Hi, I'd like you to design a six-axis collaborative robot arm with its own floor stand. We'd sell it to machine builders, who put it beside a lathe or a packing cell under their own name. We plan on 1,000 a year. Arm and stand together should cost us no more than €6,500 to build, or the cell builders will stay with the cheap arms they have now.

It has to carry 10 kg at 1,400 mm reach and come back to the same point within ±0.05 mm. The two axes nearest the base need 120°/s, the other four 180°/s, and each must turn at least 150° either way. Keep the arm under 45 kg so two people can lift it, and arm plus stand under 125 kg for the shop hoist. No joint may be more than 165 mm in diameter, because it works close to machine doors. Shops reach 40 °C and have dust and splashes, so IP54. A fitter should be able to take a joint off on site with hand tools. It has to be fit for ISO 10218-1, with a category 1 stop.

What it meets is fixed. Tools bolt to an ISO 9409-1-50-4-M6 face and plug into an 8-pin M12 socket with 24 V at 1.5 A. Some customers bolt the arm straight to their machine, on four M8 on a 170 mm circle with two 8 mm dowels. The stand puts that face 250 mm above the floor, uses M16 anchors on a 470 × 370 mm rectangle, and leaves a strip 180 mm wide beside the arm's foot for a low parts tray. Our control box supplies 48 V through a 16 A slow fuse, 350 W on average, plus CAN and the stop line.

# The design

**What 10 kg at 1,400 mm asks of each axis**

The second axis, J2, sets the design. The tool face can stand 1,442 mm from it, so the payload alone gives 10 × 9.81 × 1.442 = 141 Nm. The arm's own weight roughly doubles that. I estimate 280 Nm in the worst pose, to be confirmed on the first arm. The elbow, J3, carries about 116 Nm and J4 about 18 Nm. J5 sees 10 × 9.81 × 0.106 = 10 Nm from the payload, and J6 little unless the load sits off centre. J1 lifts nothing, but its bearing takes J2's load as a tilting moment, so it gets the same joint.

The ±0.05 mm is the other hard number. One arcminute of gear play is 0.4 mm at 1,400 mm, which rules out ordinary planetary gears. Strain wave reducers have practically no play.

**Three joint sizes, and a wrist that is not in line**

Shoulder, elbow and J4 axes are parallel, with links of 700 and 586 mm. A wrist whose three axes meet in one point is easier to calculate, but its motors would have to sit back in the forearm and drive through belts or shafts. I offset the axes by 114 mm instead. Each wrist joint is then a complete unit, and one design is made 3,000 times a year. Reach is 700 + 586 + 114 = 1,400 mm.

The forearm runs 146 mm beside the upper arm. With radii of 45 and 61 mm, 40 mm stays free between the tubes when the elbow folds. A hand can be caught there, so J3's folding force must be limited, and measured against ISO/TS 15066.

Each joint is a T-shaped housing: the drive lies in the barrel, and the branch carries the neighbouring link. Diameters are 146, 114 and 90 mm.

**The shoulder has no spare gear**

The size 32 reducer has an outer ring of 142 mm. A thin skirt covers it at 146 mm. Its limit for average torque is 281 Nm and its repeated peak is 433 Nm, so the average limit is used up. The next size is about 170 mm across before any housing, over the 165 mm allowed. I keep size 32 and take weight out of what J2 lifts:

- The upper arm is aluminium with 4 mm walls. In iron its tube would weigh 3.4 kg more and add 3.4 × 9.81 × 0.36 = 12 Nm.
- The forearm is a 2 mm tube. A 4 mm wall would add 0.65 kg about 1 m out, or 6 Nm.
- Rotor shafts and output flanges are recessed from the elbow outward.

**Motors, brakes and speed**

A closed housing cools poorly, so I count on only 16 kPa of lasting shear at the motor's air gap. Torque is 16 kPa × π/2 × bore² × stack, and the 100:1 reducer passes about 0.75 of it.

- **J1, J2:** bore 72, stack 39 mm gives 5.1 Nm, or 381 Nm at the joint against 280.
- **J3:** 54 and 26 mm gives 1.9 Nm, or 143 Nm against 116. The gear's average limit is 140 Nm.
- **J4 to J6:** 37 and 13 mm gives 0.45 Nm, or 34 Nm against 18. The nominal 45 Nm is not available without end.

At 120°/s the shoulder motor turns at 209 rad/s. Its back EMF is 0.25 × 209 × √(2/3) = 43 V, which leaves 5 V of the 48 V to drive the current. The elbow and wrist motors make 41 and 38 V at 180°/s.

Spring-applied brakes of 5, 2 and 0.5 Nm hold 500, 200 and 50 Nm through the gears. The reducers' crossed-roller bearings take all tilting loads; their moment ratings are to be confirmed with the supplier.

The links' plain sections are lightly stressed. J2's peak of 433 Nm on the upper arm's waist (32.8 cm³) gives 13 MPa. J3's peak of 204 Nm on the forearm's thinnest ring (10.5 cm³) gives 19 MPa. In fatigue A356-T6 bears about 60 MPa and 6061-T6 about 97, but a pin hole triples the forearm's stress at its edge, to 58. Corners, bonds and screws are still to be worked out.

**Getting a screwdriver to the screws**

Screws round the outside of each seam would need a wide flange and collect dirt. Instead, twelve screws inside the joint hold it to its link. Holes in the bulkhead, and notches in any rim that stands in their way, let a straight driver reach all twelve from the cap. The joint is parked 15° from zero, or any 30° further on, to line them up.

The upper arm's elbow screws are driven through the tube from its open root. The forearm can't work that way, because its elbow bend blocks the view. So a ring is screwed to the wrist housing in the open, and its stub slides into a slit clamp inside the forearm. Two M4 screws, reached through a plugged 20 mm hole, release the whole wrist.

**Wires through the middle**

Cables outside the arm snag and limit travel; slip rings in six joints cost too much. Loose fine-stranded wires pass through a tube in each hollow rotor shaft and twist between two rubber grommets. Travel is ±175°, and ±165° at the elbow. A drive board in each joint needs only power, CAN, earth and the stop line from its neighbour. Two AWG18 wires each way share the shoulder current.

The carrier behind each motor fits the housing's mouth and leads the drive's heat to the wall. Two magnet rings give motor and output angle; one 19-bit count at the output is 0.017 mm at full reach.

**Making 1,000 a year within the price**

Housings, base, upper arm and elbow bend are A356, gravity die cast. Milling them from solid would waste most of the block, and the price can't bear that. The housing's room is wider than its mouths, so it needs a sand core. Only seats, faces and holes are machined.

Round parts are turned from 6061, but the shoulder's output flanges from C45 and the rotor shafts from 42CrMo4 with ground seats. Caps and rings are moulded in ABS. The price also rules out six torque sensors: contact force is judged from motor current.

Reducers, motors, brakes, encoders, bearings and standard seals are bought. A moulded lip ring closes each 0.5 mm seam, and a foam gasket each cap.

**The stand**

Two 16 mm steel plates, a 200 mm square tube and four ribs are welded together. Plates of 20 mm would add 15 kg and bring the total to about 128 kg. The arm stands off centre, which leaves the tray strip. The top is faced after welding, because the foot sits across the column's weld lines.

**Building and servicing**

Each joint is built and run in on the bench. J1 and J2 go on the base; the rest is built from the tool inward. The halves meet at the upper arm's root, and an elastic collar slides over those screws.

**Check against the brief**

- **10 kg:** to be tested. With the load's centre at the tool face the estimate leaves about 1 Nm at J2, and every 10 mm further out takes another 1 Nm. At full stretch a load on a gripper must therefore be lighter. Where does the buyer's 10 kg have its centre? If beyond the face, the arm must get lighter still. Short, quick strokes at full stretch with 10 kg have no margin on the shoulder gear. The controller must therefore work out J2's mean torque from the motor current, and slow or refuse any cycle above 281 Nm. At that torque the gear, rated 178 Nm, lasts (178/281)³ or a quarter of its rated life: what life does the buyer need?
- **Reach:** met, 1,400 mm.
- **Speed:** to be tested under load, since the shoulder motors have only those 5 V in hand; the drop in windings and cable must be worked out first.
- **Travel:** met by the joints themselves, 165° or more, but missed by J2 on the stand, where the elbow reaches the floor at about 120° from upright, and the arm meets the top plate sooner where it passes over it. Software sets the limits, there are no hard stops, and the controller must keep the arm off the stand, the floor and itself. The limits must be safety-rated; whether the two magnet rings suffice for that has to be assessed. J2 lies 180 mm above the foot and the elbow's radius is 57 mm, so for 150° the foot would have to stand 700 × cos 30° + 57 − 180 = 483 mm up, and the top plate would still stop the arm above it: may the stand cut J2's travel?
- **±0.05 mm, IP54, 40 °C:** to be tested, as is the life of the twisting wires.
- **Mass:** met by estimate, 40 kg against 45 and 113 kg against 125; even a 45 kg arm on the 73 kg stand makes 118 kg.
- **Joint diameter:** met, 147 mm over the collar.
- **Tool face, arm foot, anchors, 250 mm height:** met, with M6 on 50 mm, M8 and dowels on 170 mm, holes at 470 × 370 mm, and 16 + 218 + 16 = 250 mm.
- **Tray strip:** met, 202 mm against 180.
- **Tool supply, 24 V at 1.5 A:** provided by a board in the tool end, through an 8-pin M12 socket rated 2 A; the board's heat is to be tested.
- **Supply:** J2 at full torque and speed draws about 17 A for moments, which the slow fuse passes. Its peak takes 25 A and other axes add to it: the controller's cap on the sum is to be worked out. The 350 W average is to be tested.
- **Joint removal:** met if the joint can be parked. The elbow joint comes off only after the upper arm is unscrewed from the shoulder. A gear seized at another angle must be stripped on the arm. Before a joint, a link or the foot is undone, what it carries must be slung or propped; two 1-tonne round slings for the shop hoist must come with each arm, and aren't in the parts list yet. Changing the supply cable means lifting the base. On the top plate's bare edge that cable would chafe, and a worn cable can short 48 V to the stop line, so a rubber strip 60 mm long is glued over the edge where the cable crosses it.
- **ISO 10218-1 and stop:** missed so far, because the axis limits aren't yet safety-rated and J3's folding force isn't yet limited. To be worked out are whether the magnet rings suffice, and the force at which J3 must stop. Brakes and stop line are provided; to be assessed with the control box.
- **€6,500:** not costed.

**Next, and not yet in the model that follows**

1. Axis limits, folding force, costing, the slings, the buyer's load centre and gear life, and the open sums and tests: the release waits for these.
2. Buyer's answer on J2's travel: only the stand waits.

design.py (build123d, millimetres) builds the pieces and their assembly, and ends with product, the parts list, where each made piece names the folder of its shop programs. Its other words: bodies: what moves as one, the first standing still; joins: how the copies of a body hold; joints: a tree, each at 0 in the pose drawn; couples: gears, screws, belts and cables; order: each copy with the way it comes from, and how far; show: about six seconds of the product at work; stands: false if it is held, hung or bolted down; mounted: what a wall, door or bench holds; yearly: how many are made in a year; spec: the ratings, loads, sizes and flows of such a product; drives: what moves each axis; tools: tool points with their payload; unit: two parts of one bought reducer or screw; harnesses: wires and cables with their ends, holds and runs, cut to length. Part 1 of 3:

FILE: design.py
"""Six-axis collaborative arm, 10 kg and 1400 mm, on its welded pedestal."""
import math
from dataclasses import dataclass
from functools import cache

from build123d import *


# ---------------------------------------------------------------- axes
SHOULDER_HEIGHT, UPPER_ARM, FOREARM, TOOL_REACH = 180, 700, 586, 106
ANGLE = {1: 18, 2: 40.5, 3: -104, 4: 30, 5: -80, 6: -13}  # J2 from upright, J3 and J4 from straight
TRAVEL = {1: 175, 2: 175, 3: 165, 4: 175, 5: 175, 6: 175}  # each way from there
BASE_TURN = 38  # of the base on the pedestal

# ---------------------------------------------------------------- fits and screws
SEAM = 0.5  # running gap between a housing and its output
EDGE = 0.4  # lead-in on pilots and seats, and break of outer edges
SEAM_EDGE = 0.3  # break of the machined edges at a seam
SLIP, PILOT_PLAY = 0.04, 0.1  # play of a bought unit's pilot or a glued seat, and of a pilot between two made pieces
FIT = 0.02  # least play of the pilots and seats that centre the wave generator and the encoder: H6 bores, gauged
FLAT_PLAY = 0.15  # across the rotor shaft's milled flats, which only drive: the round seat centres, and in the wave generator glue fills the play
PRESS = 0.07  # interference of the cable tube: twice IT8
STATOR_PLAY = 0.08  # in its cartridge, filled with epoxy that cures at 120 C: the aluminium presses on the bond at any lower temperature
BEARING_GRIP = 0.01  # k5 journals, ground
STOCK = 1.5  # that a core leaves on a machined face
PRINT = 20  # by which a core stands out of its casting
SPIGOT = 2.5  # length of a pilot; its recess is 0.5 deeper
BOLTS = [15 + 30 * k for k in range(12)]  # angles of every flange's screws; its dowel is at 0
PITCH = {2: 0.4, 2.5: 0.45, 3: 0.5, 4: 0.7, 5: 0.8, 6: 1, 8: 1.25, 12: 1, 14: 1, 16: 1.5}  # M12 to M16 are fine
CLEAR = {2: 2.4, 2.5: 2.9, 3: 3.4, 4: 4.5, 5: 5.5, 8: 9}
HEAD = {2: 3.8, 2.5: 4.5, 3: 5.5, 4: 7, 5: 8.5, 8: 13}  # ISO 4762
KEY = {2: 1.5, 2.5: 2, 3: 2.5, 4: 3, 5: 4, 8: 6}
DOWEL, DOWEL_DEPTH = 3, 5
MARK, MARK_LENGTH, MARK_SHALLOW = 1.5, 3, 0.7  # zero notches at the seams; in a skirt they lie on a circle so much larger

# ---------------------------------------------------------------- joints
RATIO = 100
CAP_WALL, CAP_LIP, CAP_PLAY = 2.5, 4, 0.5  # the play is a side, and outlasts the moulding's scatter
GASKET, GASKET_SEAT, GASKET_RIM = 1, 0.7, 0.8  # foam under the cap: free and fitted thickness, and the rim that the cap stops on
SPLINE_SCREWS = [22.5 * (k + 0.5) for k in range(16)]
CAP_SCREWS = [45, 135, 225, 315]
KEYS = [30 * k for k in range(12)]  # ways for a straight driver from the cap; all twelve output screws lie under them at 15 degrees from zero, and every 30 on
CARTRIDGE_SCREWS = [45, 105, 165, 195, 255, 315]  # between these, and uneven, so that it goes on one way only
FLANGE_SCREWS, FLANGE_SCREW, FLANGE_SUNK, FLANGE_THREAD = [60, 180, 300], 2.5, 0.2, 8  # keep the output flange on the reducer while the joint is off its link
DIAPHRAGM, HAT_PILOT = 0.5, 1.5  # thickness of the flexspline's diaphragm; length of the output flange's pilot in the rigid rim round it
BRAKE_RELEASE = [45, 225]  # threads for two jack screws, which open a dead brake
BRAKE_SCREWS, POSTS, READER_SCREWS = [15, 135, 255], [75, 195, 315], [120, 240]
MOTOR_LEADS, ENCODER_LEADS, BRAKE_LEADS = -20, 260, 285  # where the leads leave their units
CARRIER, BOARD, BOARD_GAP, READER = 2.5, 1.6, 5, 3.5  # thicknesses in the rear stack
MAGNET_RING, AIR_GAP, SET_SCREW = 3, 0.5, 6  # each ring is set to its gap by a gauge laid on the standoffs, and locked by an M2 set screw
LEAD_NOTCH, LEAD_NOTCH_CORNER, CARRIER_FLOOR = 36, 4.5, 1.7  # in the carrier's rim, and round its grommet
BEARING_SHOULDER, CIRCLIP_PLAY, CIRCLIP_LAND = 1, 0.1, 1.8  # under the rear bearing's outer ring; of the circlip in its groove; journal behind the groove
SEAL_RAMP = (3.5, 4)  # lead-in of the lip seal to ISO 6194-1: on the diameter, and its length
CAP_THREAD, CARTRIDGE_THREAD = 6, 7.5  # depths
BRAKE_GRIP = 5  # under the heads of the brake's screws
FACE_CORD, FACE_GROOVE = 1.5, (2, 1.2)  # O-ring under the flexspline's rim: cord; width and depth of its groove
SEAM_SEAL, SEAM_LIP = (1.8, 3), 0.5  # lip ring in the skirt: radial room and width; by how much its free lip lies inside the track
GEAR_LIP = 0.6  # the same for the reducer's own shaft seal
SKIRT_GAP, SKIRT_STEP = 0.4, 0.4  # a side: round the reducer, and the shoulder of the lip ring's seat
PEG = 3  # of a socket on a board
FLANGE_WEB, FLANGE_WALL, RELIEF_END = 2.5, 3.5, 2  # in the joints that J2 lifts: what is left under and beside the output flange's pocket, and at the ends of the shaft's relief


def screw_length(grip, size):
    """The shortest stock screw that goes 1.5 diameters into its thread."""
    return next(n for n in (5, 6, 8, 10, 12, 16, 20, 25, 30, 35, 40, 45) if n >= grip + 1.5 * size)


@dataclass(frozen=True)
class Drive:
    """A drive board: radius, the flats at +x and -y that leads pass, and the mouths of its sockets"""
    r: float
    flat_x: float
    flat_y: float
    axis: tuple  # bus socket, facing -x, for the harness in the joint's own cable tube
    branch: tuple  # bus socket, facing +x, for the harness in the branch
    motor: tuple  # facing +x
    encoder: tuple  # facing -y
    brake: tuple  # facing -y
    pegs: tuple  # holes for the sockets' pegs
    window: tuple  # length and width of the slot in the middle: the bus plug passes it when the board is changed
    bridge: tuple  # x, y, width and length of the gap pad under the power switches


LARGE_DRIVE = Drive(47.5, 35, -42, axis=(-14, -18.5), branch=(17, 18.5), motor=(24.5, -3), encoder=(-6, -39.5), brake=(8, -39.5),
                    pegs=((-7.4, -24.8), (-7.4, -12.2), (10.4, 12.2), (10.4, 24.8)), window=(24, 16), bridge=(26, -3, 15, 28))
SMALL_DRIVE = Drive(37, 27, -32.5, axis=(-8, -14.3), branch=(16, 14.5), motor=(17.5, -4), encoder=(-5, -28.7), brake=(6, -28.7),
                    pegs=((-3.3, -16.7), (-3.3, -11.9), (11.3, 12.1), (11.3, 16.9), (12.8, -4)), window=(18, 12), bridge=(20, -1, 10, 20))


@dataclass(eq=False)
class Size:
    """One size of joint. Its z runs from the output seam toward the cap, and x toward the branch."""
    name: str
    d: float  # barrel and branch
    drop: float  # seam to branch axis
    rise: float  # branch axis to the cap's face
    reach: float  # joint axis to the branch's face
    blend: float  # between barrel and branch
    cap_face: float  # inside the cap ring
    cap_circle: float
    cap_screw: float
    wall: float
    mouth: float  # opening under the cap
    branch: tuple  # the branch's face: pilot, bolt circle, screw
    bolt: float  # on both sides of the reducer
    pilot: float  # of the output flange in its link
    flange: float  # thickness of the output flange
    rim: float  # diameter that the skirt clears
    gear: tuple  # hat-type strain wave unit: catalogue size, outer ring, its bolt circle, its height
    gear_rating: float  # N m of the high-torque series, for its rated life at 2000 rpm
    spline: tuple  # circular spline: outside, bolt circle, height of the whole unit
    flex: float  # bore of the flexspline
    hat: tuple  # its rigid rim: bore, thickness
    gear_seal: tuple  # of the crossed-roller bearing: shaft, outside, width
    web: float  # bulkhead that the circular spline is screwed to
    seal: tuple  # shaft, outside, width
    bearing: tuple  # number, bore, outside, width
    circlip: tuple  # snap ring SW: groove, outside, thickness
    tube: tuple  # cable tube: bore, outside
    tube_bearing: tuple  # at its encoder end: number, bore, outside, width
    shaft_bores: tuple  # at the gear and at the brake
    relief: float  # bore between them in the joints that J2 lifts, whose shaft and output flange are lightened; else 0
    motor: tuple  # stator outside, stator bore, rotor bore, stack, end turns
    winding: float  # N m an ampere rms
    cartridge: tuple  # outside, flange, bolt circle, screw
    brake: tuple  # outside, thickness, N m
    posts: tuple  # circle and screw of brake and standoffs
    drive: Drive
    torque: tuple  # N m: motor without end; joint without end (the lesser of 0.75 x motor x ratio and the gear's average limit); joint peak. The wrist's first two are nominal: in its closed housing only 0.45 and 34 last
    speed: float  # degrees a second
    grams: tuple  # the reducer by its catalogue; stator, rotor and brake estimated from their sizes

    def __post_init__(s):
        """The stack from the output to the cap."""
        s.top = s.drop + s.rise - 2 * CAP_WALL
        s.z_ring = s.flange + s.gear[3]
        s.z_gear = s.flange + s.spline[2]
        s.z_front = s.flange + 4  # front bearing
        s.z_web = s.z_gear + s.web
        s.z_seat = s.z_web + s.bolt + 0.5  # the cartridge stands over the screw heads
        s.z_stack = s.z_seat + s.motor[4] + 0.5
        s.z_rear = s.z_stack + s.motor[3] + s.motor[4] + 1.5  # the cartridge's floor
        s.z_fixed = s.z_rear + BEARING_SHOULDER  # rear bearing: it takes the wave generator's thrust both ways
        s.lead_hole = s.motor[4] + 2  # in the cartridge's wall, beside the end turns
        s.z_leads = s.z_rear - 0.3 - s.lead_hole / 2
        s.z_brake = s.z_rear + s.bearing[3] + 2
        s.z_rings = s.z_brake + s.brake[1] + 0.5  # magnet rings
        s.z_carrier = s.z_rings + 2 * (MAGNET_RING + AIR_GAP) + READER
        s.z_board = s.z_carrier + CARRIER + BOARD_GAP
        s.recess = s.spline[1] + HEAD[s.bolt] + 1
        s.cam_seat, s.cam_flats = s.bearing[1] + 3, s.bearing[1] + 1
        s.disc_seat, s.disc_flats = s.bearing[1] - 0.5, s.bearing[1] - 2.5
        s.ring_seat = s.bearing[1] - 3.5
        s.hub = s.tube_bearing[2] + 2.5  # of the carrier: it centres the reader
        s.reader_circle, s.reader = s.hub + 11.5, s.hub + 20.5
        s.grommet_seat = s.tube[0] - 4  # in the carrier
        s.face_seal = s.hat[0] + 3 + FACE_CORD  # mean diameter
        s.seam_seat = s.rim + 2 * (SKIRT_GAP + SKIRT_STEP)
        s.track = s.seam_seat - 2 * SEAM_SEAL[0]  # the output flange's hard rim, on which the lip runs
        s.flange_circle = s.track - 8
        s.key_hole, s.key_pass = s.bolt + 0.5, s.bolt + 1  # for the driver: in the bulkhead, and in the rims of cartridge, carrier and drive
        s.head_pocket = HEAD[s.bolt] + 0.5  # under each key hole: the captive screw rides up into it while the joint is set on its link
        s.z_pocket = screw_length(s.z_ring, s.bolt) + s.bolt + 0.5
        s.key_notch, s.key_notch_depth = 2 * s.bolt, s.top - s.z_carrier + 6.5  # in the mouth, in line with each key hole


SHOULDER = Size("Shoulder", d=146, drop=102, rise=84, reach=89, blend=12, cap_face=124, cap_circle=135, cap_screw=3,
                wall=6.5, mouth=127, branch=(120, 132, 5), bolt=5, pilot=120, flange=5, rim=142, gear=(32, 142, 132, 28), gear_rating=178, spline=(110, 100, 42), flex=80,
                hat=(114, 3.6), gear_seal=(110, 120, 6), web=8, seal=(52, 65, 7), bearing=(6808, 40, 52, 7), circlip=(39, 43.6, 1.5), tube=(22, 25), tube_bearing=(6705, 25, 32, 4), shaft_bores=(32, 30), relief=0,
                motor=(104, 72, 47, 39, 7), winding=0.25, cartridge=(109, 125, 117, 4), brake=(94, 18, 5), posts=(69, 3), drive=LARGE_DRIVE,
                torque=(5.0, 281, 433), speed=120, grams=(2940, 1150, 690, 720))
ELBOW = Size("Elbow", d=114, drop=81, rise=68, reach=68, blend=9, cap_face=93, cap_circle=104, cap_screw=2.5,
             wall=4.5, mouth=98, branch=(72, 86, 5), bolt=4, pilot=90, flange=4, rim=110, gear=(25, 110, 102, 22), gear_rating=87, spline=(85, 77, 34), flex=61,
             hat=(88, 3.3), gear_seal=(85, 94, 5), web=6, seal=(42, 52, 5), bearing=(6806, 30, 42, 7), circlip=(29, 33.6, 1.5), tube=(17, 20), tube_bearing=(6704, 20, 27, 4), shaft_bores=(26, 23), relief=32,
             motor=(80, 54, 37, 26, 6), winding=0.16, cartridge=(84, 96, 90.5, 3), brake=(78, 14, 2), posts=(69, 3), drive=LARGE_DRIVE,
             torque=(2.0, 140, 204), speed=180, grams=(1310, 465, 235, 390))
WRIST = Size("Wrist", d=90, drop=59, rise=56, reach=55, blend=8, cap_face=72, cap_circle=81.5, cap_screw=2.5,
             wall=3.5, mouth=76, branch=(62, 74, 3), bolt=3, pilot=62, flange=3.5, rim=84, gear=(17, 80, 74, 18), gear_rating=31, spline=(60, 54, 26.5), flex=41,
             hat=(62, 3), gear_seal=(60, 68, 4), web=5, seal=(35, 42, 4), bearing=(6705, 25, 32, 4), circlip=(24.2, 27.7, 1.2), tube=(14, 17), tube_bearing=(6703, 17, 23, 4), shaft_bores=(21, 19), relief=26,
             motor=(60, 37, 30, 13, 4.5), winding=0.15, cartridge=(64.5, 75, 70, 2.5), brake=(62, 11, 0.5), posts=(54, 2.5), drive=SMALL_DRIVE,
             torque=(0.6, 45, 70), speed=180, grams=(570, 160, 40, 180))
SIZE = {1: SHOULDER, 2: SHOULDER, 3: ELBOW, 4: WRIST, 5: WRIST, 6: WRIST}
SEAM_MARKS, BRANCH_MARKS = [0, 180], {SHOULDER: [0, 270], ELBOW: [0, 90], WRIST: [90, 270]}  # of the housings
CARTRIDGE_FLANGE = 4
GROMMET_BORE = {SHOULDER: 6, ELBOW: 4.5, WRIST: 4.5}  # a little under the harness that it grips

# ---------------------------------------------------------------- links
BASE_HEIGHT = SHOULDER_HEIGHT - SHOULDER.drop
FOOT, FOOT_HEIGHT, NECK, FOOT_CIRCLE, FOOT_DOWEL = 190, 15, 12, 170, 8
FOOT_BOLTS, FOOT_DOWELS = [0, 90, 180, 270], [135, 315]  # the arm needs all four bolts
FOOT_DOWEL_HOLE, FOOT_DOWEL_DEPTH, FOOT_SLOT = 8.05, 9, 9  # the foot slips over one dowel with a hole, over the other with a radial slot so long
FOOT_CHAMFER = 1
FOOT_SEAT = FOOT_HEIGHT - 1.5  # spot faces under the bolts
POCKET_ANGLE, POCKET_RADIUS, POCKET_BACK = 94, 7, 76.5
BASE_ROOM, BASE_THROAT, BASE_DECK = 158, 104, 58  # bores at the foot and the neck, and height of the ceiling
CABLE_ANGLE, CABLE_HEIGHT, CABLE_D = 45, 12, 9
CABLE_ARCH = 20  # in the rim, open below, so that the gland's bay drains
GLAND_FACE, GLAND_THREAD, GLAND_FLAT, GLAND_ROOM, GLAND_CORNER = 60, 6, 24, 25, 6.5  # the gland's seat, which looks outward: radius, thread, width and height, and the room before it
BAY_WIDTH, BAY_HEIGHT, BAY_WALL = 44, 40, 5  # cast round the gland, with room for a spanner
EARTH_ANGLE, EARTH_HEIGHT, EARTH_FACE = 66, 8, 93.5
BOND_ANGLE, BOND_R = 120, 58  # earth screw under the base's ceiling

UPPER_LENGTH = UPPER_ARM - SHOULDER.reach - ELBOW.reach
UPPER_ROOT, UPPER_WAIST, UPPER_WALL = 122, 108, 4
UPPER_STATIONS = (34, 440, 490, 522)  # taper begins, waist, middle of the flare, flare ends
ROOT_FLANGE, ROOT_THICK, TOP_THICK, TOP_BORE = 141, 9, 10, 63
TIE_BAR, TIE_BAR_AT = 8, 10  # cast across the root for the harness, between the lines of the elbow's screws
ROOT_SEAT, TOP_SEAT, BACK_FACE = 121, 97, 4  # where the milled seats of the screws end, and how high they are cleared
PADS, PAD_LENGTH, PAD_WIDTH, PAD_RISE, PAD_PITCH = (121, 391), 76, 18, 1, 15
PAD_THREAD, PAD_BOSS = 6, 11  # depths of the blind threads, and of the metal under them
COLLAR_KNEE, COLLAR_HEIGHT = 17, 31

BEND_DROP, BEND_REACH = 65, 72
BEND_WALL, BEND_MOUTH, BEND_RIM = 4, 87, 17  # the rim round the mouth holds the elbow's threads
BEND_WEB, BEND_SPIGOT_BORE = 6, 78  # the wall that holds the grommet, and the core of the spigot that the forearm is bonded on
FORE_D, FORE_WALL, FORE_SEAT, FORE_LAP = 90, 2, 86.5, 25
FORE_LENGTH = FOREARM - BEND_REACH - WRIST.reach
FORE_FLANGE, FORE_STUB, FORE_STUB_BORE, FORE_THROAT = 6, 62, 56, 50  # the ring on the first wrist housing, and the seats of the grommets
FORE_CORD, FORE_GROOVE = 2, (2.7, 1.45)  # O-ring in the rim of that ring: cord; width and depth of its groove
CLAMP_D, CLAMP_FROM, CLAMP_LENGTH, CLAMP_SLIT, CLAMP_ROOT = 80, 10, 20, 2, 6  # slit collar round the stub; its jaws begin 6 past the axis
CLAMP_WEB, CLAMP_ROOM = 4, 82  # the wall that the stub stops on, and the bore of the bonded sleeve behind it
CLAMP_FLOOR = CLAMP_FROM + CLAMP_LENGTH + CLAMP_SLIT + 1
PINCH_OFFSET, PINCH_SEAT, PINCH_PITCH = 34.5, 8, 10  # two M4 screws, class 12.9, at 4.5 kN each: the collar holds 165 N m and 5 kN
PINCH_RUNOUT = 5  # slot that takes the feather edge off their counterbores
ACCESS, ACCESS_ANGLE = 20, 307  # plugged hole in the tube, in line with them
CLAMP_TURN, CLAMP_DOWEL = 75, 180  # angles in the forearm: of the clamp, and of the dowel that clocks it on the ring
FORE_PIN, FORE_PIN_AT, FORE_PINS = 4, 17, [240, 300]  # cross pins clock bend and clamp in the tube and back up the epoxy; flush and painted over
FORE_GAP = 0.15  # at each end of the tube
BOND_LINE = 0.1  # of the epoxy in the forearm's laps

TOOL_LENGTH = TOOL_REACH - WRIST.drop
TOOL_D, ADAPTER_BAND, ADAPTER, LIGHT = 80, 7.5, 11.5, 6
ISO_PILOT, ISO_STEP, ISO_RECESS, ISO_CIRCLE, ISO_DOWEL = 63, 6, 31.5, 50, 6  # ISO 9409-1-50-4-M6
ISO_SCREWS = [45, 135, 225, 315]
TOOL_SCREWS, TOOL_CIRCLE, TOOL_SEAT = [22.5 + 45 * k for k in range(8)], 68, 31
WINDOWS, WINDOW, LIGHT_SEAT = [45 * k for k in range(8)], 8, 75  # that let the light out
TOOL_DOWELS = [58, 212]  # two dowels locate the tool flange on the adapter
TOOL_ROOM, TOOL_FLOOR, ADAPTER_BORE = 59, 12.7, 46
BUTTON_ANGLE, SOCKET_ANGLE, PORT_DROP, PORT_FACE = 180, 270, 27, 37
BUTTON_THREAD, SOCKET_THREAD, PORT_SEAT = 12, 14, 3.5  # by which their spot faces are wider
PORT_COLLAR, PORT_SLOT = 2.3, 1.6  # height of the collars, and width of their slots for the pin spanner
PORT_CORD, PORT_GLAND = 1, 0.8  # O-ring under each collar, and the depth of its recess
LIGHT_SQUEEZE = 0.8  # of the light ring between adapter and flange
TOOL_BOARD, TOOL_BOARD_HOLE, TOOL_BOARD_CIRCLE, TOOL_BOARD_SCREWS = 58, 16, 52, [22.5, 157.5, 292.5]
TOOL_BOARD_GAP = 1  # keeps its tracks off the adapter
TOOL_PAD = (0, 25.6, 14, 5)  # x, y, width and length of the gap pad that leads the converter's heat to the adapter
TOOL_SOCKETS = {"bus": (-3, -15), "io": (15, 4), "button": (-4, 20)}  # on the tool board
TOOL_PEGS = [(1.7, -17.4), (1.7, -12.6)]

# ---------------------------------------------------------------- pedestal
STAND, PLATE, STAND_CENTRE = 250, 16, (82, 94)
TOP_PLATE, FLOOR_PLATE, PLATE_CORNER = 430, 530, 28
PLATE_EDGE = 0.5  # break of the cut edges
SPARE_HOLES = [(151, -155, 10), (181, -155, 12)]  # x, y, diameter
GUARD_WALL, GUARD_LEG, GUARD_LENGTH, GUARD_AT = 2, 15, 60, 89  # rubber strip on the top plate's edge, under the supply cable; the last is its distance from the middle of that edge
ANCHORS, ANCHOR_HOLE = (470, 370), 18
COLUMN, COLUMN_WALL, COLUMN_CORNER = 200, 6, 12
RIB, RIB_WIDTH = 10, 108
COLUMN_HEIGHT = STAND - 2 * PLATE


# ================================================================ features
def polar(r, angle, z=0):
    return (r * math.cos(math.radians(angle)), r * math.sin(math.radians(angle)), z)


def circle(d, angles, z=0, on=Location()):
    """Places on a bolt circle, each with its z out of the face."""
    return [on * Pos(polar(d / 2, a, z)) for a in angles]


def under(places):
    """The same places, for a face that looks the other way."""
    return [p * Rot(180, 0, 0) for p in places]


def radial(r, angle, z):
    """A place on a round face, with its z pointing outward."""
    return Plane(polar(r, angle, z), x_dir=(0, 0, 1), z_dir=polar(1, angle)).location


def broken(corners):
    """A closed outline of (r, z); a third number chamfers that corner."""
    points = []
    for before, (r, z, *size), after in zip(corners[-1:] + corners, corners, corners[1:] + corners[:1]):
        for other in (before, after) if size else ():
            share = size[0] / math.dist((r, z), other[:2])
            points.append((r + (other[0] - r) * share, z + (other[1] - z) * share))
        points += [] if size else [(r, z)]
    return points


def section(corners):
    """The sketch of a turned outline."""
    with BuildSketch(Plane.XZ) as sketch:
        with BuildLine():
            Polyline(broken(corners), close=True)
        make_face()
    return sketch.sketch


def sleeve(bore, outside, low, high, *chamfer):
    """The outline of a plain ring."""
    inner = chamfer if bore else ()
    return [(bore / 2, low, *inner), (outside / 2, low, *chamfer), (outside / 2, high, *chamfer), (bore / 2, high, *inner)]


def turned(corners):
    with BuildPart() as part:
        revolve(section(corners), Axis.Z)
    return part.part


def cut(places, corners):
    """Takes a turned tool's shape away at each place."""
    tool = turned(corners)
    add([place * tool for place in places], mode=Mode.SUBTRACT)


def bore(places, d, depth, above=0):
    """Through holes, counterbores and spot faces."""
    cut(places, sleeve(0, d, -depth, above))


def break_rim(places, d):
    """Breaks the outer edge of round end faces."""
    cut(places, [(d / 2 - SEAM_EDGE - 1, 1), (d / 2 + 1, 1), (d / 2 + 1, -SEAM_EDGE - 1)])


def break_mouth(places, d, size=EDGE):
    """Breaks the edge of holes."""
    cut(places, [(0, 0), (d / 2 + size, 0), (0, -d / 2 - size)])


def drill_depth(size, thread):
    return thread + 3 * PITCH[size]


def tap(places, size, thread):
    """Blind tapped holes."""
    core, depth = (size - PITCH[size]) / 2, drill_depth(size, thread)
    cut(places, [(0, 0), (size / 2, 0), (size / 2, -thread), (core, -thread), (core, -depth), (0, -depth - 0.36 * core)])


def ream(places, d, depth):
    """Blind H7 dowel holes."""
    core = d / 2 - 0.1
    cut(places, [(0, 0), (d / 2, 0), (d / 2, -depth), (core, -depth), (core, -depth - 1), (0, -depth - 1 - 0.36 * core)])


def two_flats(d, across):
    """The sketch of a round with two flats."""
    with BuildSketch() as sketch:
        Circle(d / 2)
        Rectangle(across, d + 2, mode=Mode.INTERSECT)
    return sketch.sketch


def link_thread(s):
    """Depth of the threads in the link that a reducer of this size is screwed to."""
    return screw_length(s.z_ring, s.bolt) - s.z_ring + 1.5


def branch_thread(s):
    return screw_length(TOP_THICK, 5) - TOP_THICK + 1.5 if s is ELBOW else link_thread(s)


def branch_face(s):
    return Plane((s.reach, 0, s.drop), x_dir=(0, 1, 0), z_dir=(1, 0, 0)).location


def key_places(s, z):
    return circle(s.gear[2], KEYS, z)


def key_notch_places(s):
    return circle(s.gear[2] + s.key_hole - s.key_notch, KEYS, s.top)


def pilot_recess(d):
    return [(0, 0), (d / 2 + EDGE, 0), (d / 2, -EDGE), (d / 2, -SPIGOT - 0.5), (0, -SPIGOT - 0.5)]


def flange_face(face, pilot, bolt_circle, size, thread):
    """What a link offers the next one: an H7 pilot, twelve threads and a dowel hole."""
    cut([face], pilot_recess(pilot))
    tap(circle(bolt_circle, BOLTS, on=face), size, thread)
    ream(circle(bolt_circle, [0], on=face), DOWEL, DOWEL_DEPTH)


# ================================================================ joint pieces that are made
def housing_skin(s, stock=0):
    """Barrel and branch with their blend."""
    with BuildPart() as skin:
        Cylinder(s.d / 2, 3 * s.top, rotation=(0, 0, 180))
        with Locations(Plane((0, 0, s.drop), x_dir=(0, 0, -1), z_dir=(1, 0, 0))):
            Cone(0.49 * s.d, 0.51 * s.d, 2 * s.reach, align=(Align.CENTER, Align.CENTER, Align.MIN))
        fillet(skin.edges().filter_by(GeomType.BSPLINE), s.blend)
        split(bisect_by=Plane.XY.offset(SEAM - stock))
        split(bisect_by=Plane.XY.offset(s.top + stock), keep=Keep.BOTTOM)
        split(bisect_by=Plane.YZ.offset(s.reach + stock), keep=Keep.BOTTOM)
    return skin.part


def housing_core(s):
    """The cored room, open at all three ends. Where the wall would stand over the output screws, the room has twelve round corners"""
    skirt, neck, land = s.rim / 2 - STOCK, s.seal[1] / 2 - 2 - STOCK, s.z_carrier + 1
    recess, room, mouth, floor = s.recess / 2 - STOCK, s.d / 2 - s.wall, s.mouth / 2 - STOCK, s.z_seat + 3
    throat, back = s.branch[0] / 2 - STOCK, s.reach - drill_depth(s.branch[2], branch_thread(s)) - 3
    with BuildPart() as core:
        with BuildSketch(Plane.XY.offset(s.drop)) as side:
            Polygon((0, 0), (s.reach + PRINT, 0), (s.reach + PRINT, throat), (back, throat), (back - 4, room - 1.5), (0, room - 1.5), align=None)
            fillet(side.vertices().filter_by_position(Axis.X, 1, back), 3)
        revolve(axis=Axis((0, 0, s.drop), (1, 0, 0)))
        split(bisect_by=Plane.XY.offset(floor))
        add(branch_face(s) * Rot(0, 0, 10) * turned(sleeve(0, 2 * throat + 0.5, -SPIGOT - 2, PRINT)))
        with BuildSketch(Plane.XZ.rotated((0, 0, 180))) as barrel:
            Polygon((0, -PRINT), (skirt, -PRINT), (skirt, s.z_gear - 3 - STOCK), (neck, s.z_gear - 3 - STOCK), (neck, s.z_web + STOCK), (recess, s.z_web + STOCK),
                    (recess, floor), (room, floor), (room, land - 5), (mouth, land), (mouth, s.top + PRINT), (0, s.top + PRINT), align=None)
            corners = [(skirt, s.z_gear - 3 - STOCK), (recess, s.z_web + STOCK), (room, floor), (room, land - 5)]
            fillet([barrel.vertices().sort_by_distance(corner)[0] for corner in corners], 2)
        revolve(axis=Axis.Z)
        with BuildPart() as flutes:
            with BuildSketch(Plane.XY.offset(floor)):
                RegularPolygon(s.gear[2] / 2, len(KEYS))
                offset(amount=s.key_hole / 2 + 0.3)
            extrude(amount=land - 5 - floor)
            fillet(flutes.faces().filter_by(Plane.XY).edges(), 2)
    return core.part


def gear_bore(s):
    """From the seam inward: seat of the seam seal, skirt, pilot of the circular spline, seat of the lip seal"""
    seat, skirt, seal, shoulder = s.seam_seat / 2, s.rim / 2 + SKIRT_GAP, s.seal[1] / 2, SEAM + SEAM_SEAL[1]
    return [(seat + 0.2, SEAM), (seat, SEAM + 0.5), (seat, shoulder), (skirt, shoulder), (skirt, s.z_gear - 3), (s.spline[0] / 2, s.z_gear - 3, EDGE), (s.spline[0] / 2, s.z_gear),
            (seal, s.z_gear, EDGE), (seal, s.z_gear + s.seal[2]), (seal - 2, s.z_gear + s.seal[2]), (seal - 2, s.z_web + 2)]


def motor_bore(s):
    """From the cap inward: seat of the gasket, mouth that centres the carrier, pilot of the cartridge, recess for the screw heads"""
    mouth, seat = s.mouth / 2, s.cartridge[1] / 2
    step, ledge = s.d / 2 - GASKET_RIM, s.top - GASKET_SEAT
    return [(step, s.top), (step, ledge), (mouth + EDGE, ledge), (mouth, ledge - EDGE), (mouth, s.z_seat + 2.5), (seat, s.z_seat + 2), (seat, s.z_seat),
            (s.recess / 2, s.z_seat), (s.recess / 2, s.z_web), (s.seal[1] / 2 - 4, s.z_web)]


def filled(outline):
    return [(0, outline[0][1]), *outline, (0, outline[-1][1])]


@cache
def make_housing(s):
    with BuildPart() as housing:
        add(housing_skin(s))
        add(housing_core(s), mode=Mode.SUBTRACT)
        revolve(section(filled(gear_bore(s))), Axis.Z, mode=Mode.SUBTRACT)
        revolve(section(filled(motor_bore(s))), Axis.Z, mode=Mode.SUBTRACT)
        bore(circle(s.spline[1], SPLINE_SCREWS, s.z_web), CLEAR[s.bolt], s.web)
        bore(key_places(s, s.z_seat), s.key_hole, s.z_seat, above=5)
        bore(key_places(s, s.z_pocket), s.head_pocket, s.z_pocket)
        bore(key_notch_places(s), s.key_notch, s.key_notch_depth)
        tap(circle(s.cartridge[2], CARTRIDGE_SCREWS, s.z_seat), s.cartridge[3], CARTRIDGE_THREAD)
        tap(circle(s.cap_circle, CAP_SCREWS, s.top - GASKET_SEAT), s.cap_screw, CAP_THREAD)
        flange_face(branch_face(s), *s.branch, branch_thread(s))
        break_rim([*under([Pos(0, 0, SEAM)]), branch_face(s)], s.d)
        bore(under(circle(s.d + MARK_SHALLOW, SEAM_MARKS, SEAM)) + circle(s.d, BRANCH_MARKS[s], on=branch_face(s)), MARK, MARK_LENGTH)
    return housing.part


def flange_outline(s):
    """Pilot in the link, track of the seam seal, pilot in the flexspline's rigid rim, seat in which the front bearing floats on its spring, seat of the cable tube.
    Inside that rim it stands 1 mm or more clear of diaphragm and cup"""
    pilot, rim, hat, boss = (s.pilot - PILOT_PLAY) / 2, s.track / 2, (s.hat[0] - FIT) / 2, s.bearing[2] / 2 + 3
    seat, top, tube, relief = s.bearing[2] / 2, s.z_front + s.bearing[3], s.tube[1] / 2, s.flange + HAT_PILOT
    return [(s.tube[0] / 2, -SPIGOT, EDGE), (pilot, -SPIGOT, EDGE), (pilot, 0), (rim, 0, EDGE), (rim, s.flange, 0.3), (hat, s.flange), (hat, relief, EDGE),
            (boss, relief), (boss, top, EDGE), (seat, top, EDGE), (seat, s.z_front - 1), (tube, s.z_front - 1, EDGE), (tube, -1), (s.tube[0] / 2, -1)]


def flange_pocket(s):
    """Bore, outside, from and to: the ring pocket on the link's side, between the cable tube's hub and the pilot"""
    return s.tube[1] + 2 * FLANGE_WALL, s.pilot - 2 * FLANGE_WALL, -SPIGOT, s.flange + HAT_PILOT - FLANGE_WEB


def flange_screw_places(s, z=0):
    return under(circle(s.flange_circle, FLANGE_SCREWS, z))


FLANGE_COUNTERSINK = 2.24 * FLANGE_SCREW + 2 * FLANGE_SUNK


@cache
def make_output_flange(s):
    with BuildPart() as flange:
        revolve(section(flange_outline(s)), Axis.Z)
        revolve(section(sleeve(s.face_seal - FACE_GROOVE[0], s.face_seal + FACE_GROOVE[0], s.flange - FACE_GROOVE[1], s.flange)), Axis.Z, mode=Mode.SUBTRACT)
        if s.relief:
            revolve(section(sleeve(*flange_pocket(s))), Axis.Z, mode=Mode.SUBTRACT)
        bore(circle(s.gear[2], BOLTS, s.flange), CLEAR[s.bolt], s.flange)
        bore(circle(s.gear[2], [0], s.flange), DOWEL + 0.05, s.flange)
        with Locations(flange_screw_places(s)):
            CounterSinkHole(CLEAR[FLANGE_SCREW] / 2, FLANGE_COUNTERSINK / 2, counter_sink_angle=90)
    return flange.part


def seam_seal_outline(s):
    """Its heel is bonded in the skirt. The greased lip points outward and is drawn free"""
    back, tip, width = (s.seam_seat - SLIP) / 2, s.track / 2 - SEAM_LIP, SEAM_SEAL[1]
    return [(back, width / 2), (back, width), (back - 1.2, width), (tip, 0.9), (tip + 0.8, 0.5), (back - 0.9, width / 2)]


@cache
def make_seam_seal(s):
    return turned(seam_seal_outline(s))


def cable_tube_outline(s):
    """It shields the harness from the rotor and turns the output's magnet ring. Pressed in at one end, it runs in the carrier's bearing at the other"""
    hole, seat, journal, end = s.tube[0] / 2, (s.tube[1] + PRESS) / 2, (s.tube[1] - FIT) / 2, s.z_carrier - READER + s.tube_bearing[3] - 0.3
    return [(hole, -1, EDGE), (seat, -1, EDGE), (seat, s.z_front), (journal, s.z_front + 1), (journal, end, EDGE), (hole, end, EDGE)]


@cache
def make_cable_tube(s):
    return turned(cable_tube_outline(s))


def shaft_outline(s, stock=0):
    """Front journal, wave generator, seal land and its ramp, rotor, rear journal, brake disc, magnet ring. Journals, land and the seats of cam and ring are ground"""
    journal, cam, land, rotor = (s.bearing[1] + BEARING_GRIP) / 2 + stock, (s.cam_seat - FIT) / 2 + stock, s.seal[0] / 2 + stock, (s.motor[2] - SLIP) / 2
    disc, ring, ramp, shoulder = (s.disc_seat - SLIP) / 2, (s.ring_seat - FIT) / 2 + stock, (s.seal[0] - SEAL_RAMP[0]) / 2, s.cam_seat / 2
    front, rear, width, step, end = s.shaft_bores[0] / 2, s.shaft_bores[1] / 2, s.bearing[3], s.z_stack + s.motor[3], s.z_rings + MAGNET_RING
    collar = circlip_groove(s)[2] + CIRCLIP_LAND
    return [(front, s.z_front, 0.3), (journal, s.z_front, EDGE + stock), (journal, s.z_front + width), (cam, s.z_front + width, 0.3 + stock), (cam, s.z_gear - 1),
            (land, s.z_gear - 1, EDGE + stock), (land, s.z_web - 1), (ramp, s.z_web - 1 + SEAL_RAMP[1]), (ramp, s.z_stack - 1), (rotor, s.z_stack - 1), (rotor, s.z_rear - 2, EDGE),
            (shoulder, s.z_rear - 2), (shoulder, s.z_fixed, 0.3), (journal, s.z_fixed), (journal, collar), (disc, collar + 0.7), (disc, s.z_rings, 0.3),
            (ring, s.z_rings), (ring, end, 0.3 + stock), (rear, end, 0.3), (rear, step + 1.5), (front, step)]


def circlip_groove(s):
    """Diameter, from and to: the groove of a snap ring SW 40, SW 30 or SW 25."""
    return s.circlip[0], s.z_fixed + s.bearing[3], s.z_fixed + s.bearing[3] + s.circlip[2] + CIRCLIP_PLAY


def shaft_relief(s):
    """Diameter, from and to: the recess in the bore, under the seal land and the rotor's seat"""
    return s.relief, s.z_gear - 1 + RELIEF_END, s.z_rear - 2 - RELIEF_END


def shaft_flats(s):
    """Across, from and to: the flats that drive the wave generator and the brake disc."""
    return [(s.cam_flats - FLAT_PLAY, s.z_front + s.bearing[3], s.z_gear - 2), (s.disc_flats - FLAT_PLAY, circlip_groove(s)[2] + CIRCLIP_LAND + 0.8, s.z_rings)]


@cache
def make_rotor_shaft(s):
    groove, low, high = circlip_groove(s)
    with BuildPart() as shaft:
        revolve(section(shaft_outline(s)), Axis.Z)
        revolve(section(sleeve(groove, s.cam_seat, low, high)), Axis.Z, mode=Mode.SUBTRACT)
        if s.relief:
            revolve(section(sleeve(0, *shaft_relief(s))), Axis.Z, mode=Mode.SUBTRACT)
        for across, low, high in shaft_flats(s):
            with Locations((0, 0, (low + high) / 2)), GridLocations(across + 4, 0, 2, 1):
                Box(4, s.cam_seat, high - low, mode=Mode.SUBTRACT)
    return shaft.part


def cartridge_outline(s):
    """A cup for the stator, whose floor carries the brake, and the rear bearing on a shoulder"""
    stator, flange, body, seat = s.motor[0] / 2, (s.cartridge[1] - FIT) / 2, s.cartridge[0] / 2, s.bearing[2] / 2
    shoulder, back = s.z_stack + s.motor[3], s.z_seat + CARTRIDGE_FLANGE
    return [(stator, s.z_seat, EDGE), (flange, s.z_seat, EDGE), (flange, back, EDGE), (body, back), (body, s.z_brake, EDGE), (seat, s.z_brake, EDGE),
            (seat, s.z_fixed), (seat - 1, s.z_fixed), (seat - 1, s.z_rear), (stator - 1, s.z_rear), (stator - 1, shoulder), (stator, shoulder)]


def lead_place(s):
    return radial(s.cartridge[0] / 2, MOTOR_LEADS, s.z_leads)


@cache
def make_cartridge(s):
    with BuildPart() as cartridge:
        revolve(section(cartridge_outline(s)), Axis.Z)
        bore(circle(s.cartridge[2], CARTRIDGE_SCREWS, s.z_seat + CARTRIDGE_FLANGE), CLEAR[s.cartridge[3]], CARTRIDGE_FLANGE)
        bore(circle(s.posts[0], BRAKE_SCREWS, s.z_brake), s.posts[1], s.z_brake - s.z_rear)
        bore([lead_place(s)], s.lead_hole, 7)
        bore(key_places(s, s.z_seat + CARTRIDGE_FLANGE), s.key_pass, CARTRIDGE_FLANGE)
    return cartridge.part


def drive_outline(drive):
    """The sketch of a drive board."""
    with BuildSketch() as sketch:
        Circle(drive.r)
        with Locations((drive.flat_x, drive.flat_y)):
            Rectangle(3 * drive.r, 3 * drive.r, align=(Align.MAX, Align.MIN), mode=Mode.INTERSECT)
    return sketch.sketch


def carrier_outline(s):
    """Its rim fits the housing's mouth, with thermal paste, and leads the bridge's heat there. Its hub centres the reader and the cable tube's bearing"""
    rim, hub, seat, hole = (s.mouth - SLIP) / 2, (s.hub - FIT) / 2, (s.tube_bearing[2] - BEARING_GRIP) / 2, s.grommet_seat / 2
    shoulder, floor = s.tube_bearing[3] - READER, CARRIER - CARRIER_FLOOR
    return [(seat, -READER, 0.3), (hub, -READER, 0.3), (hub, 0), (rim, 0, 0.3), (rim, CARRIER), (hole, CARRIER), (hole, floor), (seat - 1, floor), (seat - 1, shoulder), (seat, shoulder)]


@cache
def make_carrier(s):
    """Carries reader, grommet and drive. The leads pass its flat and its notch."""
    with BuildPart() as carrier:
        revolve(section(carrier_outline(s)), Axis.Z)
        with BuildSketch():
            with Locations((s.drive.flat_x, 0)):
                Rectangle(s.d, s.d, align=(Align.MIN, Align.CENTER))
            with Locations((0, s.drive.flat_y)):
                RectangleRounded(LEAD_NOTCH, s.d, LEAD_NOTCH_CORNER, align=(Align.CENTER, Align.MAX))
        extrude(amount=CARRIER, mode=Mode.SUBTRACT)
        bore(circle(s.posts[0], POSTS + BRAKE_RELEASE, CARRIER), CLEAR[s.posts[1]], CARRIER)
        bore(key_places(s, CARRIER), s.key_pass, CARRIER)
        bore(circle(s.reader_circle, READER_SCREWS, CARRIER), CLEAR[2], CARRIER)
    return carrier.part


@cache
def make_drive(s):
    length, width = s.drive.window
    with BuildPart() as board:
        extrude(drive_outline(s.drive), BOARD)
        with BuildSketch(), Locations(((width - length) / 2, 0)):
            SlotOverall(length, width)
        extrude(amount=BOARD, mode=Mode.SUBTRACT)
        bore(circle(s.posts[0], POSTS, BOARD), s.posts[1] + 0.2, BOARD)
        bore([Pos(*peg, BOARD) for peg in s.drive.pegs], PEG, BOARD)
        bore(key_places(s, BOARD), s.key_pass, BOARD)
    return board.part


def cap_seal_size(s):
    """Bore and outside."""
    return s.mouth - CAP_PLAY, s.d - 2 * GASKET_RIM - 0.4


@cache
def make_cap_seal(s):
    """Closed-cell foam, drawn at its free thickness"""
    with BuildPart() as seal:
        revolve(section(sleeve(*cap_seal_size(s), 0, GASKET)), Axis.Z)
        bore(circle(s.cap_circle, CAP_SCREWS, GASKET), CLEAR[s.cap_screw], GASKET)
    return seal.part


@cache
def make_cap(s):
    """Its lip lies loose in the mouth, so that it lifts off its gasket; its face lies flush with the cap ring."""
    rim, face, lip = s.d / 2, s.cap_face / 2 - CAP_PLAY, s.mouth / 2 - CAP_PLAY
    with BuildPart() as cap:
        revolve(section([(0, CAP_WALL), (face - CAP_WALL - 0.3, CAP_WALL), (face - CAP_WALL, 0), (lip - 1.7, 0), (lip - 1.5, -CAP_LIP), (lip - 0.05, -CAP_LIP, EDGE), (lip, 0),
                         (rim, 0), (rim - 0.05, CAP_WALL), (face, CAP_WALL), (face - 0.05, 2 * CAP_WALL), (0, 2 * CAP_WALL)]), Axis.Z)
        bore(circle(s.cap_circle, CAP_SCREWS, CAP_WALL), CLEAR[s.cap_screw], CAP_WALL)
    return cap.part


@cache
def make_cap_ring(s):
    """Clamps the cap's rim."""
    rim, face = s.d / 2 - 0.2, s.cap_face / 2
    with BuildPart() as ring:
        revolve(section([(face, 0), (rim, 0), (rim - 0.05, CAP_WALL), (face + 0.05, CAP_WALL)]), Axis.Z)
        fillet(ring.edges().group_by(Axis.Z)[-1].sort_by(SortBy.RADIUS)[-1], 1)
        with Locations(circle(s.cap_circle, CAP_SCREWS, CAP_WALL)):
            CounterSinkHole(CLEAR[s.cap_screw] / 2, 1.12 * s.cap_screw, counter_sink_angle=90)
    return ring.part

# ================================================================ links
def bay_wall():
    """It parts the gland's bay, which is open to the shop, from the inside of the base"""
    floor = Plane.XY.offset(-6).rotated((0, 0, CABLE_ANGLE))
    with BuildPart() as wall:
        with BuildSketch(floor), Locations((GLAND_FACE - GLAND_THREAD, 0)):
            RectangleRounded(BAY_WIDTH + 3 * BAY_WALL, BAY_WIDTH + 2 * BAY_WALL, 3 + BAY_WALL, align=(Align.MIN, Align.CENTER))
        extrude(amount=BASE_DECK + 8, taper=-1)
        with BuildSketch(floor), Locations((GLAND_FACE + 1, 0)):
            RectangleRounded(BAY_WIDTH, BAY_WIDTH, 4, align=(Align.MIN, Align.CENTER))
        extrude(amount=BAY_HEIGHT + 6, taper=1.5, mode=Mode.SUBTRACT)
        fillet(wall.edges().filter_by_position(Axis.Z, BAY_HEIGHT - 0.1, BAY_HEIGHT + 0.1), 2)
    return wall.part


def base_hollow():
    """Open below, with a boss behind each bolt pocket, and the wall of the gland's bay"""
    neck, room, throat = SHOULDER.d / 2, BASE_ROOM / 2, BASE_THROAT / 2
    with BuildPart() as hollow:
        revolve(section([(0, -5), (room + 0.2, -5), (room - 0.6, FOOT_HEIGHT), (neck - 8, BASE_DECK, 2), (throat, BASE_DECK), (throat - 0.2, BASE_DECK + 8),
                         (throat - 0.6, BASE_HEIGHT + 5), (0, BASE_HEIGHT + 5)]), Axis.Z)
        with Locations(circle(FOOT_CIRCLE + 4, FOOT_BOLTS, -6)):
            Cone(16, 19, BASE_HEIGHT, align=(Align.CENTER, Align.CENTER, Align.MIN), mode=Mode.SUBTRACT)
        add(bay_wall(), mode=Mode.SUBTRACT)
    return hollow.part


def base_casting(stock=0):
    """The flared base with its four bolt pockets."""
    foot, neck, half = FOOT / 2, SHOULDER.d / 2, math.radians(POCKET_ANGLE / 2)
    tip = POCKET_BACK + POCKET_RADIUS - POCKET_RADIUS / math.sin(half)
    with BuildPart() as base:
        revolve(section([(0, -5), (foot + 0.15, -5), (foot - 0.45, FOOT_HEIGHT), (neck + 0.3, BASE_HEIGHT - NECK), (neck - 0.125, BASE_HEIGHT + 5), (0, BASE_HEIGHT + 5)]), Axis.Z)
        with BuildSketch(Plane.XY.offset(FOOT_SEAT + 1.1)) as vee:
            Polygon((tip, 0), (tip + 30, -30 * math.tan(half)), (tip + 30, 30 * math.tan(half)), align=None)
            fillet(vee.vertices().sort_by(Axis.X)[0], POCKET_RADIUS)
        pocket = extrude(amount=BASE_HEIGHT - NECK - FOOT_SEAT - 0.5, taper=-2, mode=Mode.PRIVATE)
        add([Rot(0, 0, a) * pocket for a in FOOT_BOLTS] + [base_hollow()], mode=Mode.SUBTRACT)
        split(bisect_by=Plane.XY.offset(-stock))
        split(bisect_by=Plane.XY.offset(BASE_HEIGHT + stock), keep=Keep.BOTTOM)
    return base.part


GLAND_PLACE, EARTH_PLACE = radial(GLAND_FACE, CABLE_ANGLE, CABLE_HEIGHT), radial(EARTH_FACE, EARTH_ANGLE, EARTH_HEIGHT)
BOND_PLACE = under(circle(2 * BOND_R, [BOND_ANGLE], BASE_DECK + 1))[0]
FOOT_HOLE_PLACE, FOOT_SLOT_PLACE = under([Rot(0, 0, a) * Pos(FOOT_CIRCLE / 2, 0) for a in FOOT_DOWELS])


@cache
def make_base():
    with BuildPart() as base:
        add(base_casting())
        cut([Location()], [(FOOT / 2 - FOOT_CHAMFER, 0), (FOOT / 2 + 1, 0), (FOOT / 2 + 1, FOOT_CHAMFER + 1)])
        flange_face(Pos(0, 0, BASE_HEIGHT), *SHOULDER.branch, link_thread(SHOULDER))
        bore(circle(FOOT_CIRCLE, FOOT_BOLTS, FOOT_SEAT), CLEAR[8], FOOT_SEAT)
        bore(circle(FOOT_CIRCLE, FOOT_BOLTS, FOOT_SEAT), HEAD[8] + 1, 0, above=2)
        ream([FOOT_HOLE_PLACE], FOOT_DOWEL_HOLE, FOOT_DOWEL_DEPTH)
        with BuildSketch(Plane(FOOT_SLOT_PLACE)):
            SlotOverall(FOOT_SLOT, FOOT_DOWEL_HOLE)
        extrude(amount=-FOOT_DOWEL_DEPTH, mode=Mode.SUBTRACT)
        bore([GLAND_PLACE], 16, GLAND_THREAD + 2)
        with BuildSketch(), PolarLocations(GLAND_FACE + GLAND_ROOM / 2, 1, CABLE_ANGLE):
            RectangleRounded(GLAND_ROOM, GLAND_FLAT + 2 * GLAND_CORNER, GLAND_CORNER)
        extrude(amount=GLAND_FLAT, mode=Mode.SUBTRACT)
        bore([radial(FOOT / 2, CABLE_ANGLE, CABLE_HEIGHT)], CABLE_ARCH, GLAND_ROOM)
        with BuildSketch(), PolarLocations(FOOT / 2, 1, CABLE_ANGLE):
            Rectangle(GLAND_ROOM, CABLE_ARCH)
        extrude(amount=CABLE_HEIGHT, mode=Mode.SUBTRACT)
        tap([EARTH_PLACE, BOND_PLACE], 4, 9)
        bore([EARTH_PLACE, BOND_PLACE], 10, 0, above=2)
        bore(circle(SHOULDER.d, [270], BASE_HEIGHT), MARK, MARK_LENGTH)
    return base.part


def upper_radius(z):
    """Along the long taper."""
    return (UPPER_ROOT - (UPPER_ROOT - UPPER_WAIST) * (z - UPPER_STATIONS[0]) / (UPPER_STATIONS[1] - UPPER_STATIONS[0])) / 2


def pad_face(z):
    return radial(upper_radius(z) + PAD_RISE, 180, z)


def pad_holes():
    return [pad_face(z) * Pos(k * PAD_PITCH, 0) for z in PADS for k in (-1, 0, 1)]


def upper_arm_skin(stock=0):
    """A tube that tapers from the root flange to a waist and flares under the elbow, with its two pads."""
    root, waist, top, flange = UPPER_ROOT / 2, UPPER_WAIST / 2, ELBOW.d / 2, ROOT_FLANGE / 2 + STOCK
    taper, narrow, middle, flared = UPPER_STATIONS
    low, high = -SPIGOT - stock, UPPER_LENGTH + SPIGOT + stock
    with BuildPart() as skin:
        with BuildSketch(Plane.YZ):
            with BuildLine():
                Polyline((top, flared), (top, high), (0, high), (0, low), (flange, low), (flange, ROOT_THICK + 1), (root - 1, ROOT_THICK + 3.5),
                                (root, taper - 8), (root, taper), (waist, narrow))
                Spline((waist, narrow), (waist + 0.8, middle), (top, flared), tangents=[(waist - root, narrow - taper), (0.1, 1)])
            make_face()
        revolve(axis=Axis.Z)
        for z in PADS:
            with BuildSketch(Plane(pad_face(z))):
                RectangleRounded(PAD_LENGTH, PAD_WIDTH, 6)
            extrude(amount=-5.5, taper=-62)
    return skin.part


def upper_arm_core():
    """It leaves a boss under each pad, so that the pad's holes are blind, and the tie bar"""
    root, waist, neck, back = UPPER_ROOT / 2 - UPPER_WALL, UPPER_WAIST / 2 - UPPER_WALL, TOP_BORE / 2 - STOCK, UPPER_LENGTH - TOP_THICK - STOCK
    with BuildPart() as core:
        revolve(section(filled([(root - 4, -PRINT), (root - 4, ROOT_THICK + 10), (root - 0.3, UPPER_STATIONS[0] + 16), (waist, UPPER_STATIONS[1]), (waist, back),
                                (neck, back), (neck, UPPER_LENGTH + 2 * PRINT)])), Axis.Z)
        for z in PADS:
            with BuildSketch(Plane(pad_face(z)).offset(-PAD_BOSS)):
                SlotCenterToCenter(2 * PAD_PITCH, 6)
            extrude(amount=PAD_BOSS - 3, taper=-25, mode=Mode.SUBTRACT)
        with Locations((0, 0, TIE_BAR_AT)):
            Cylinder(TIE_BAR / 2, UPPER_ROOT, rotation=(90, 0, 0), mode=Mode.SUBTRACT)
    return core.part


@cache
def make_upper_arm():
    top = Pos(0, 0, UPPER_LENGTH)
    with BuildPart() as arm:
        add(upper_arm_skin())
        add(upper_arm_core(), mode=Mode.SUBTRACT)
        for face, pilot in ((Rot(180, 0, 0), SHOULDER.branch[0]), (top, ELBOW.branch[0])):
            spigot = (pilot - PILOT_PLAY) / 2
            cut([face], [(spigot, 0), (80, 0), (80, SPIGOT), (spigot - EDGE, SPIGOT), (spigot, SPIGOT - EDGE)])
        bore([top], TOP_BORE, TOP_THICK, above=SPIGOT)
        bore([Pos(0, 0, UPPER_LENGTH - TOP_THICK)], TOP_SEAT, BACK_FACE)
        cut([Location()], sleeve(ROOT_SEAT, 160, ROOT_THICK, ROOT_THICK + BACK_FACE))
        cut([Location()], sleeve(ROOT_FLANGE, 160, -SPIGOT, ROOT_THICK))
        bore(circle(SHOULDER.branch[1], BOLTS, ROOT_THICK), CLEAR[5], ROOT_THICK)
        bore(circle(ELBOW.branch[1], BOLTS, on=top), CLEAR[5], TOP_THICK)
        ream(under(circle(SHOULDER.branch[1], [0])) + circle(ELBOW.branch[1], [180], on=top), DOWEL + 0.05, DOWEL_DEPTH)
        tap(pad_holes(), 4, PAD_THREAD)
    return arm.part


@cache
def make_collar():
    """An elastic ring, 2 % under the sizes of tube and flange, that hides the screws of the root flange."""
    rim, tube, flange = SHOULDER.d / 2, 0.98 * UPPER_ROOT / 2, 0.98 * ROOT_FLANGE / 2
    return turned([(flange + 0.1, 0), (rim + 0.3, 0), (rim, COLLAR_KNEE), (UPPER_ROOT / 2 + 1.5, COLLAR_HEIGHT), (tube, COLLAR_HEIGHT), (tube + 0.1, COLLAR_HEIGHT - 2.5),
                   (flange - 0.2, COLLAR_KNEE - 1)])


def bend_body(first, last):
    """A quarter turn from the J3 seam to the forearm, through round sections that ease from one diameter to the other."""
    with BuildPart() as body:
        for k in range(9):
            turn, share = math.radians(90 * k / 8), k / 8
            centre = (BEND_REACH * (1 - math.cos(turn)), 0, -BEND_DROP * math.sin(turn))
            with BuildSketch(Plane(centre, x_dir=(0, 1, 0), z_dir=(math.sin(turn), 0, -math.cos(turn)))):
                with Locations(Rot(0, 0, 80)):
                    Circle((first + (last - first) * share ** 2 * (3 - 2 * share)) / 2)
        loft()
    return body.part


BEND_END = Plane((BEND_REACH, 0, -BEND_DROP), x_dir=(0, 1, 0), z_dir=(1, 0, 0)).location


BEND_SPIGOT = BEND_END * Rot(0, 0, 180)
FAR_END = Pos(0, 0, FORE_LENGTH) * Rot(0, 180, 0)  # the same place, seen from the forearm's wrist end
CLAMP_SLEEVE, CLAMP_PLACE = Pos(0, 0, CLAMP_FLOOR), Rot(0, 0, CLAMP_TURN)
LAP_D = FORE_SEAT - 2 * BOND_LINE
ACCESS_PLACE = CLAMP_PLACE * radial(FORE_D / 2, ACCESS_ANGLE, CLAMP_FROM + CLAMP_LENGTH / 2)


def pin_places(d, *ends):
    return [end * radial(d / 2, a, FORE_PIN_AT) for end in ends for a in FORE_PINS]


def pinch_places(x=PINCH_SEAT):
    return [Pos(x, -PINCH_OFFSET, CLAMP_FROM + (CLAMP_LENGTH + k * PINCH_PITCH) / 2) * Rot(0, 90, 0) for k in (-1, 1)]


def bend_core():
    """It leaves a flange at the elbow, and a web at the root of the spigot"""
    throat, room = FORE_THROAT / 2 - STOCK, BEND_SPIGOT_BORE / 2
    with BuildPart() as core:
        add(bend_body(ELBOW.d - 2 * BEND_WALL, FORE_D - 2 * BEND_WALL))
        split(bisect_by=Plane.XY.offset(-BEND_RIM), keep=Keep.BOTTOM)
        split(bisect_by=Plane.YZ.offset(BEND_REACH - BEND_WEB), keep=Keep.BOTTOM)
        fillet(core.faces().filter_by(GeomType.PLANE).edges(), 2)
        add(turned(sleeve(0, BEND_MOUTH, -BEND_RIM - 1, PRINT)))
        add(BEND_END * turned(filled([(throat, -BEND_WEB - 1), (throat, 0), (room, 0, 2), (room, FORE_LAP + PRINT)])))
    return core.part


@cache
def make_elbow_bend():
    """The forearm is bonded and pinned on its spigot: the two are one link."""
    with BuildPart() as bend:
        add(bend_body(ELBOW.d, FORE_D))
        break_rim([BEND_END], FORE_D)
        add(BEND_END * turned(filled([(LAP_D / 2, 0), (LAP_D / 2, FORE_LAP, EDGE)])))
        add(bend_core(), mode=Mode.SUBTRACT)
        flange_face(Location(), ELBOW.pilot, ELBOW.gear[2], ELBOW.bolt, link_thread(ELBOW))
        break_rim([Location()], ELBOW.d)
        bore([BEND_END], FORE_THROAT, BEND_WEB)
        bore(pin_places(FORE_SEAT, BEND_SPIGOT), FORE_PIN, 6)
        bore(circle(ELBOW.d, [0]), MARK, MARK_LENGTH)
    return bend.part


def forearm_outline():
    outside, seat, hole, low, high = FORE_D / 2, FORE_SEAT / 2, FORE_D / 2 - FORE_WALL, FORE_GAP, FORE_LENGTH - FORE_GAP
    near, far = CLAMP_FLOOR + FORE_LAP + 0.5, FORE_LENGTH - FORE_LAP - 0.5
    return [(seat, low, 0.7), (outside, low, EDGE), (outside, high, EDGE), (seat, high, EDGE), (seat, far), (hole, far), (hole, near), (seat, near)]
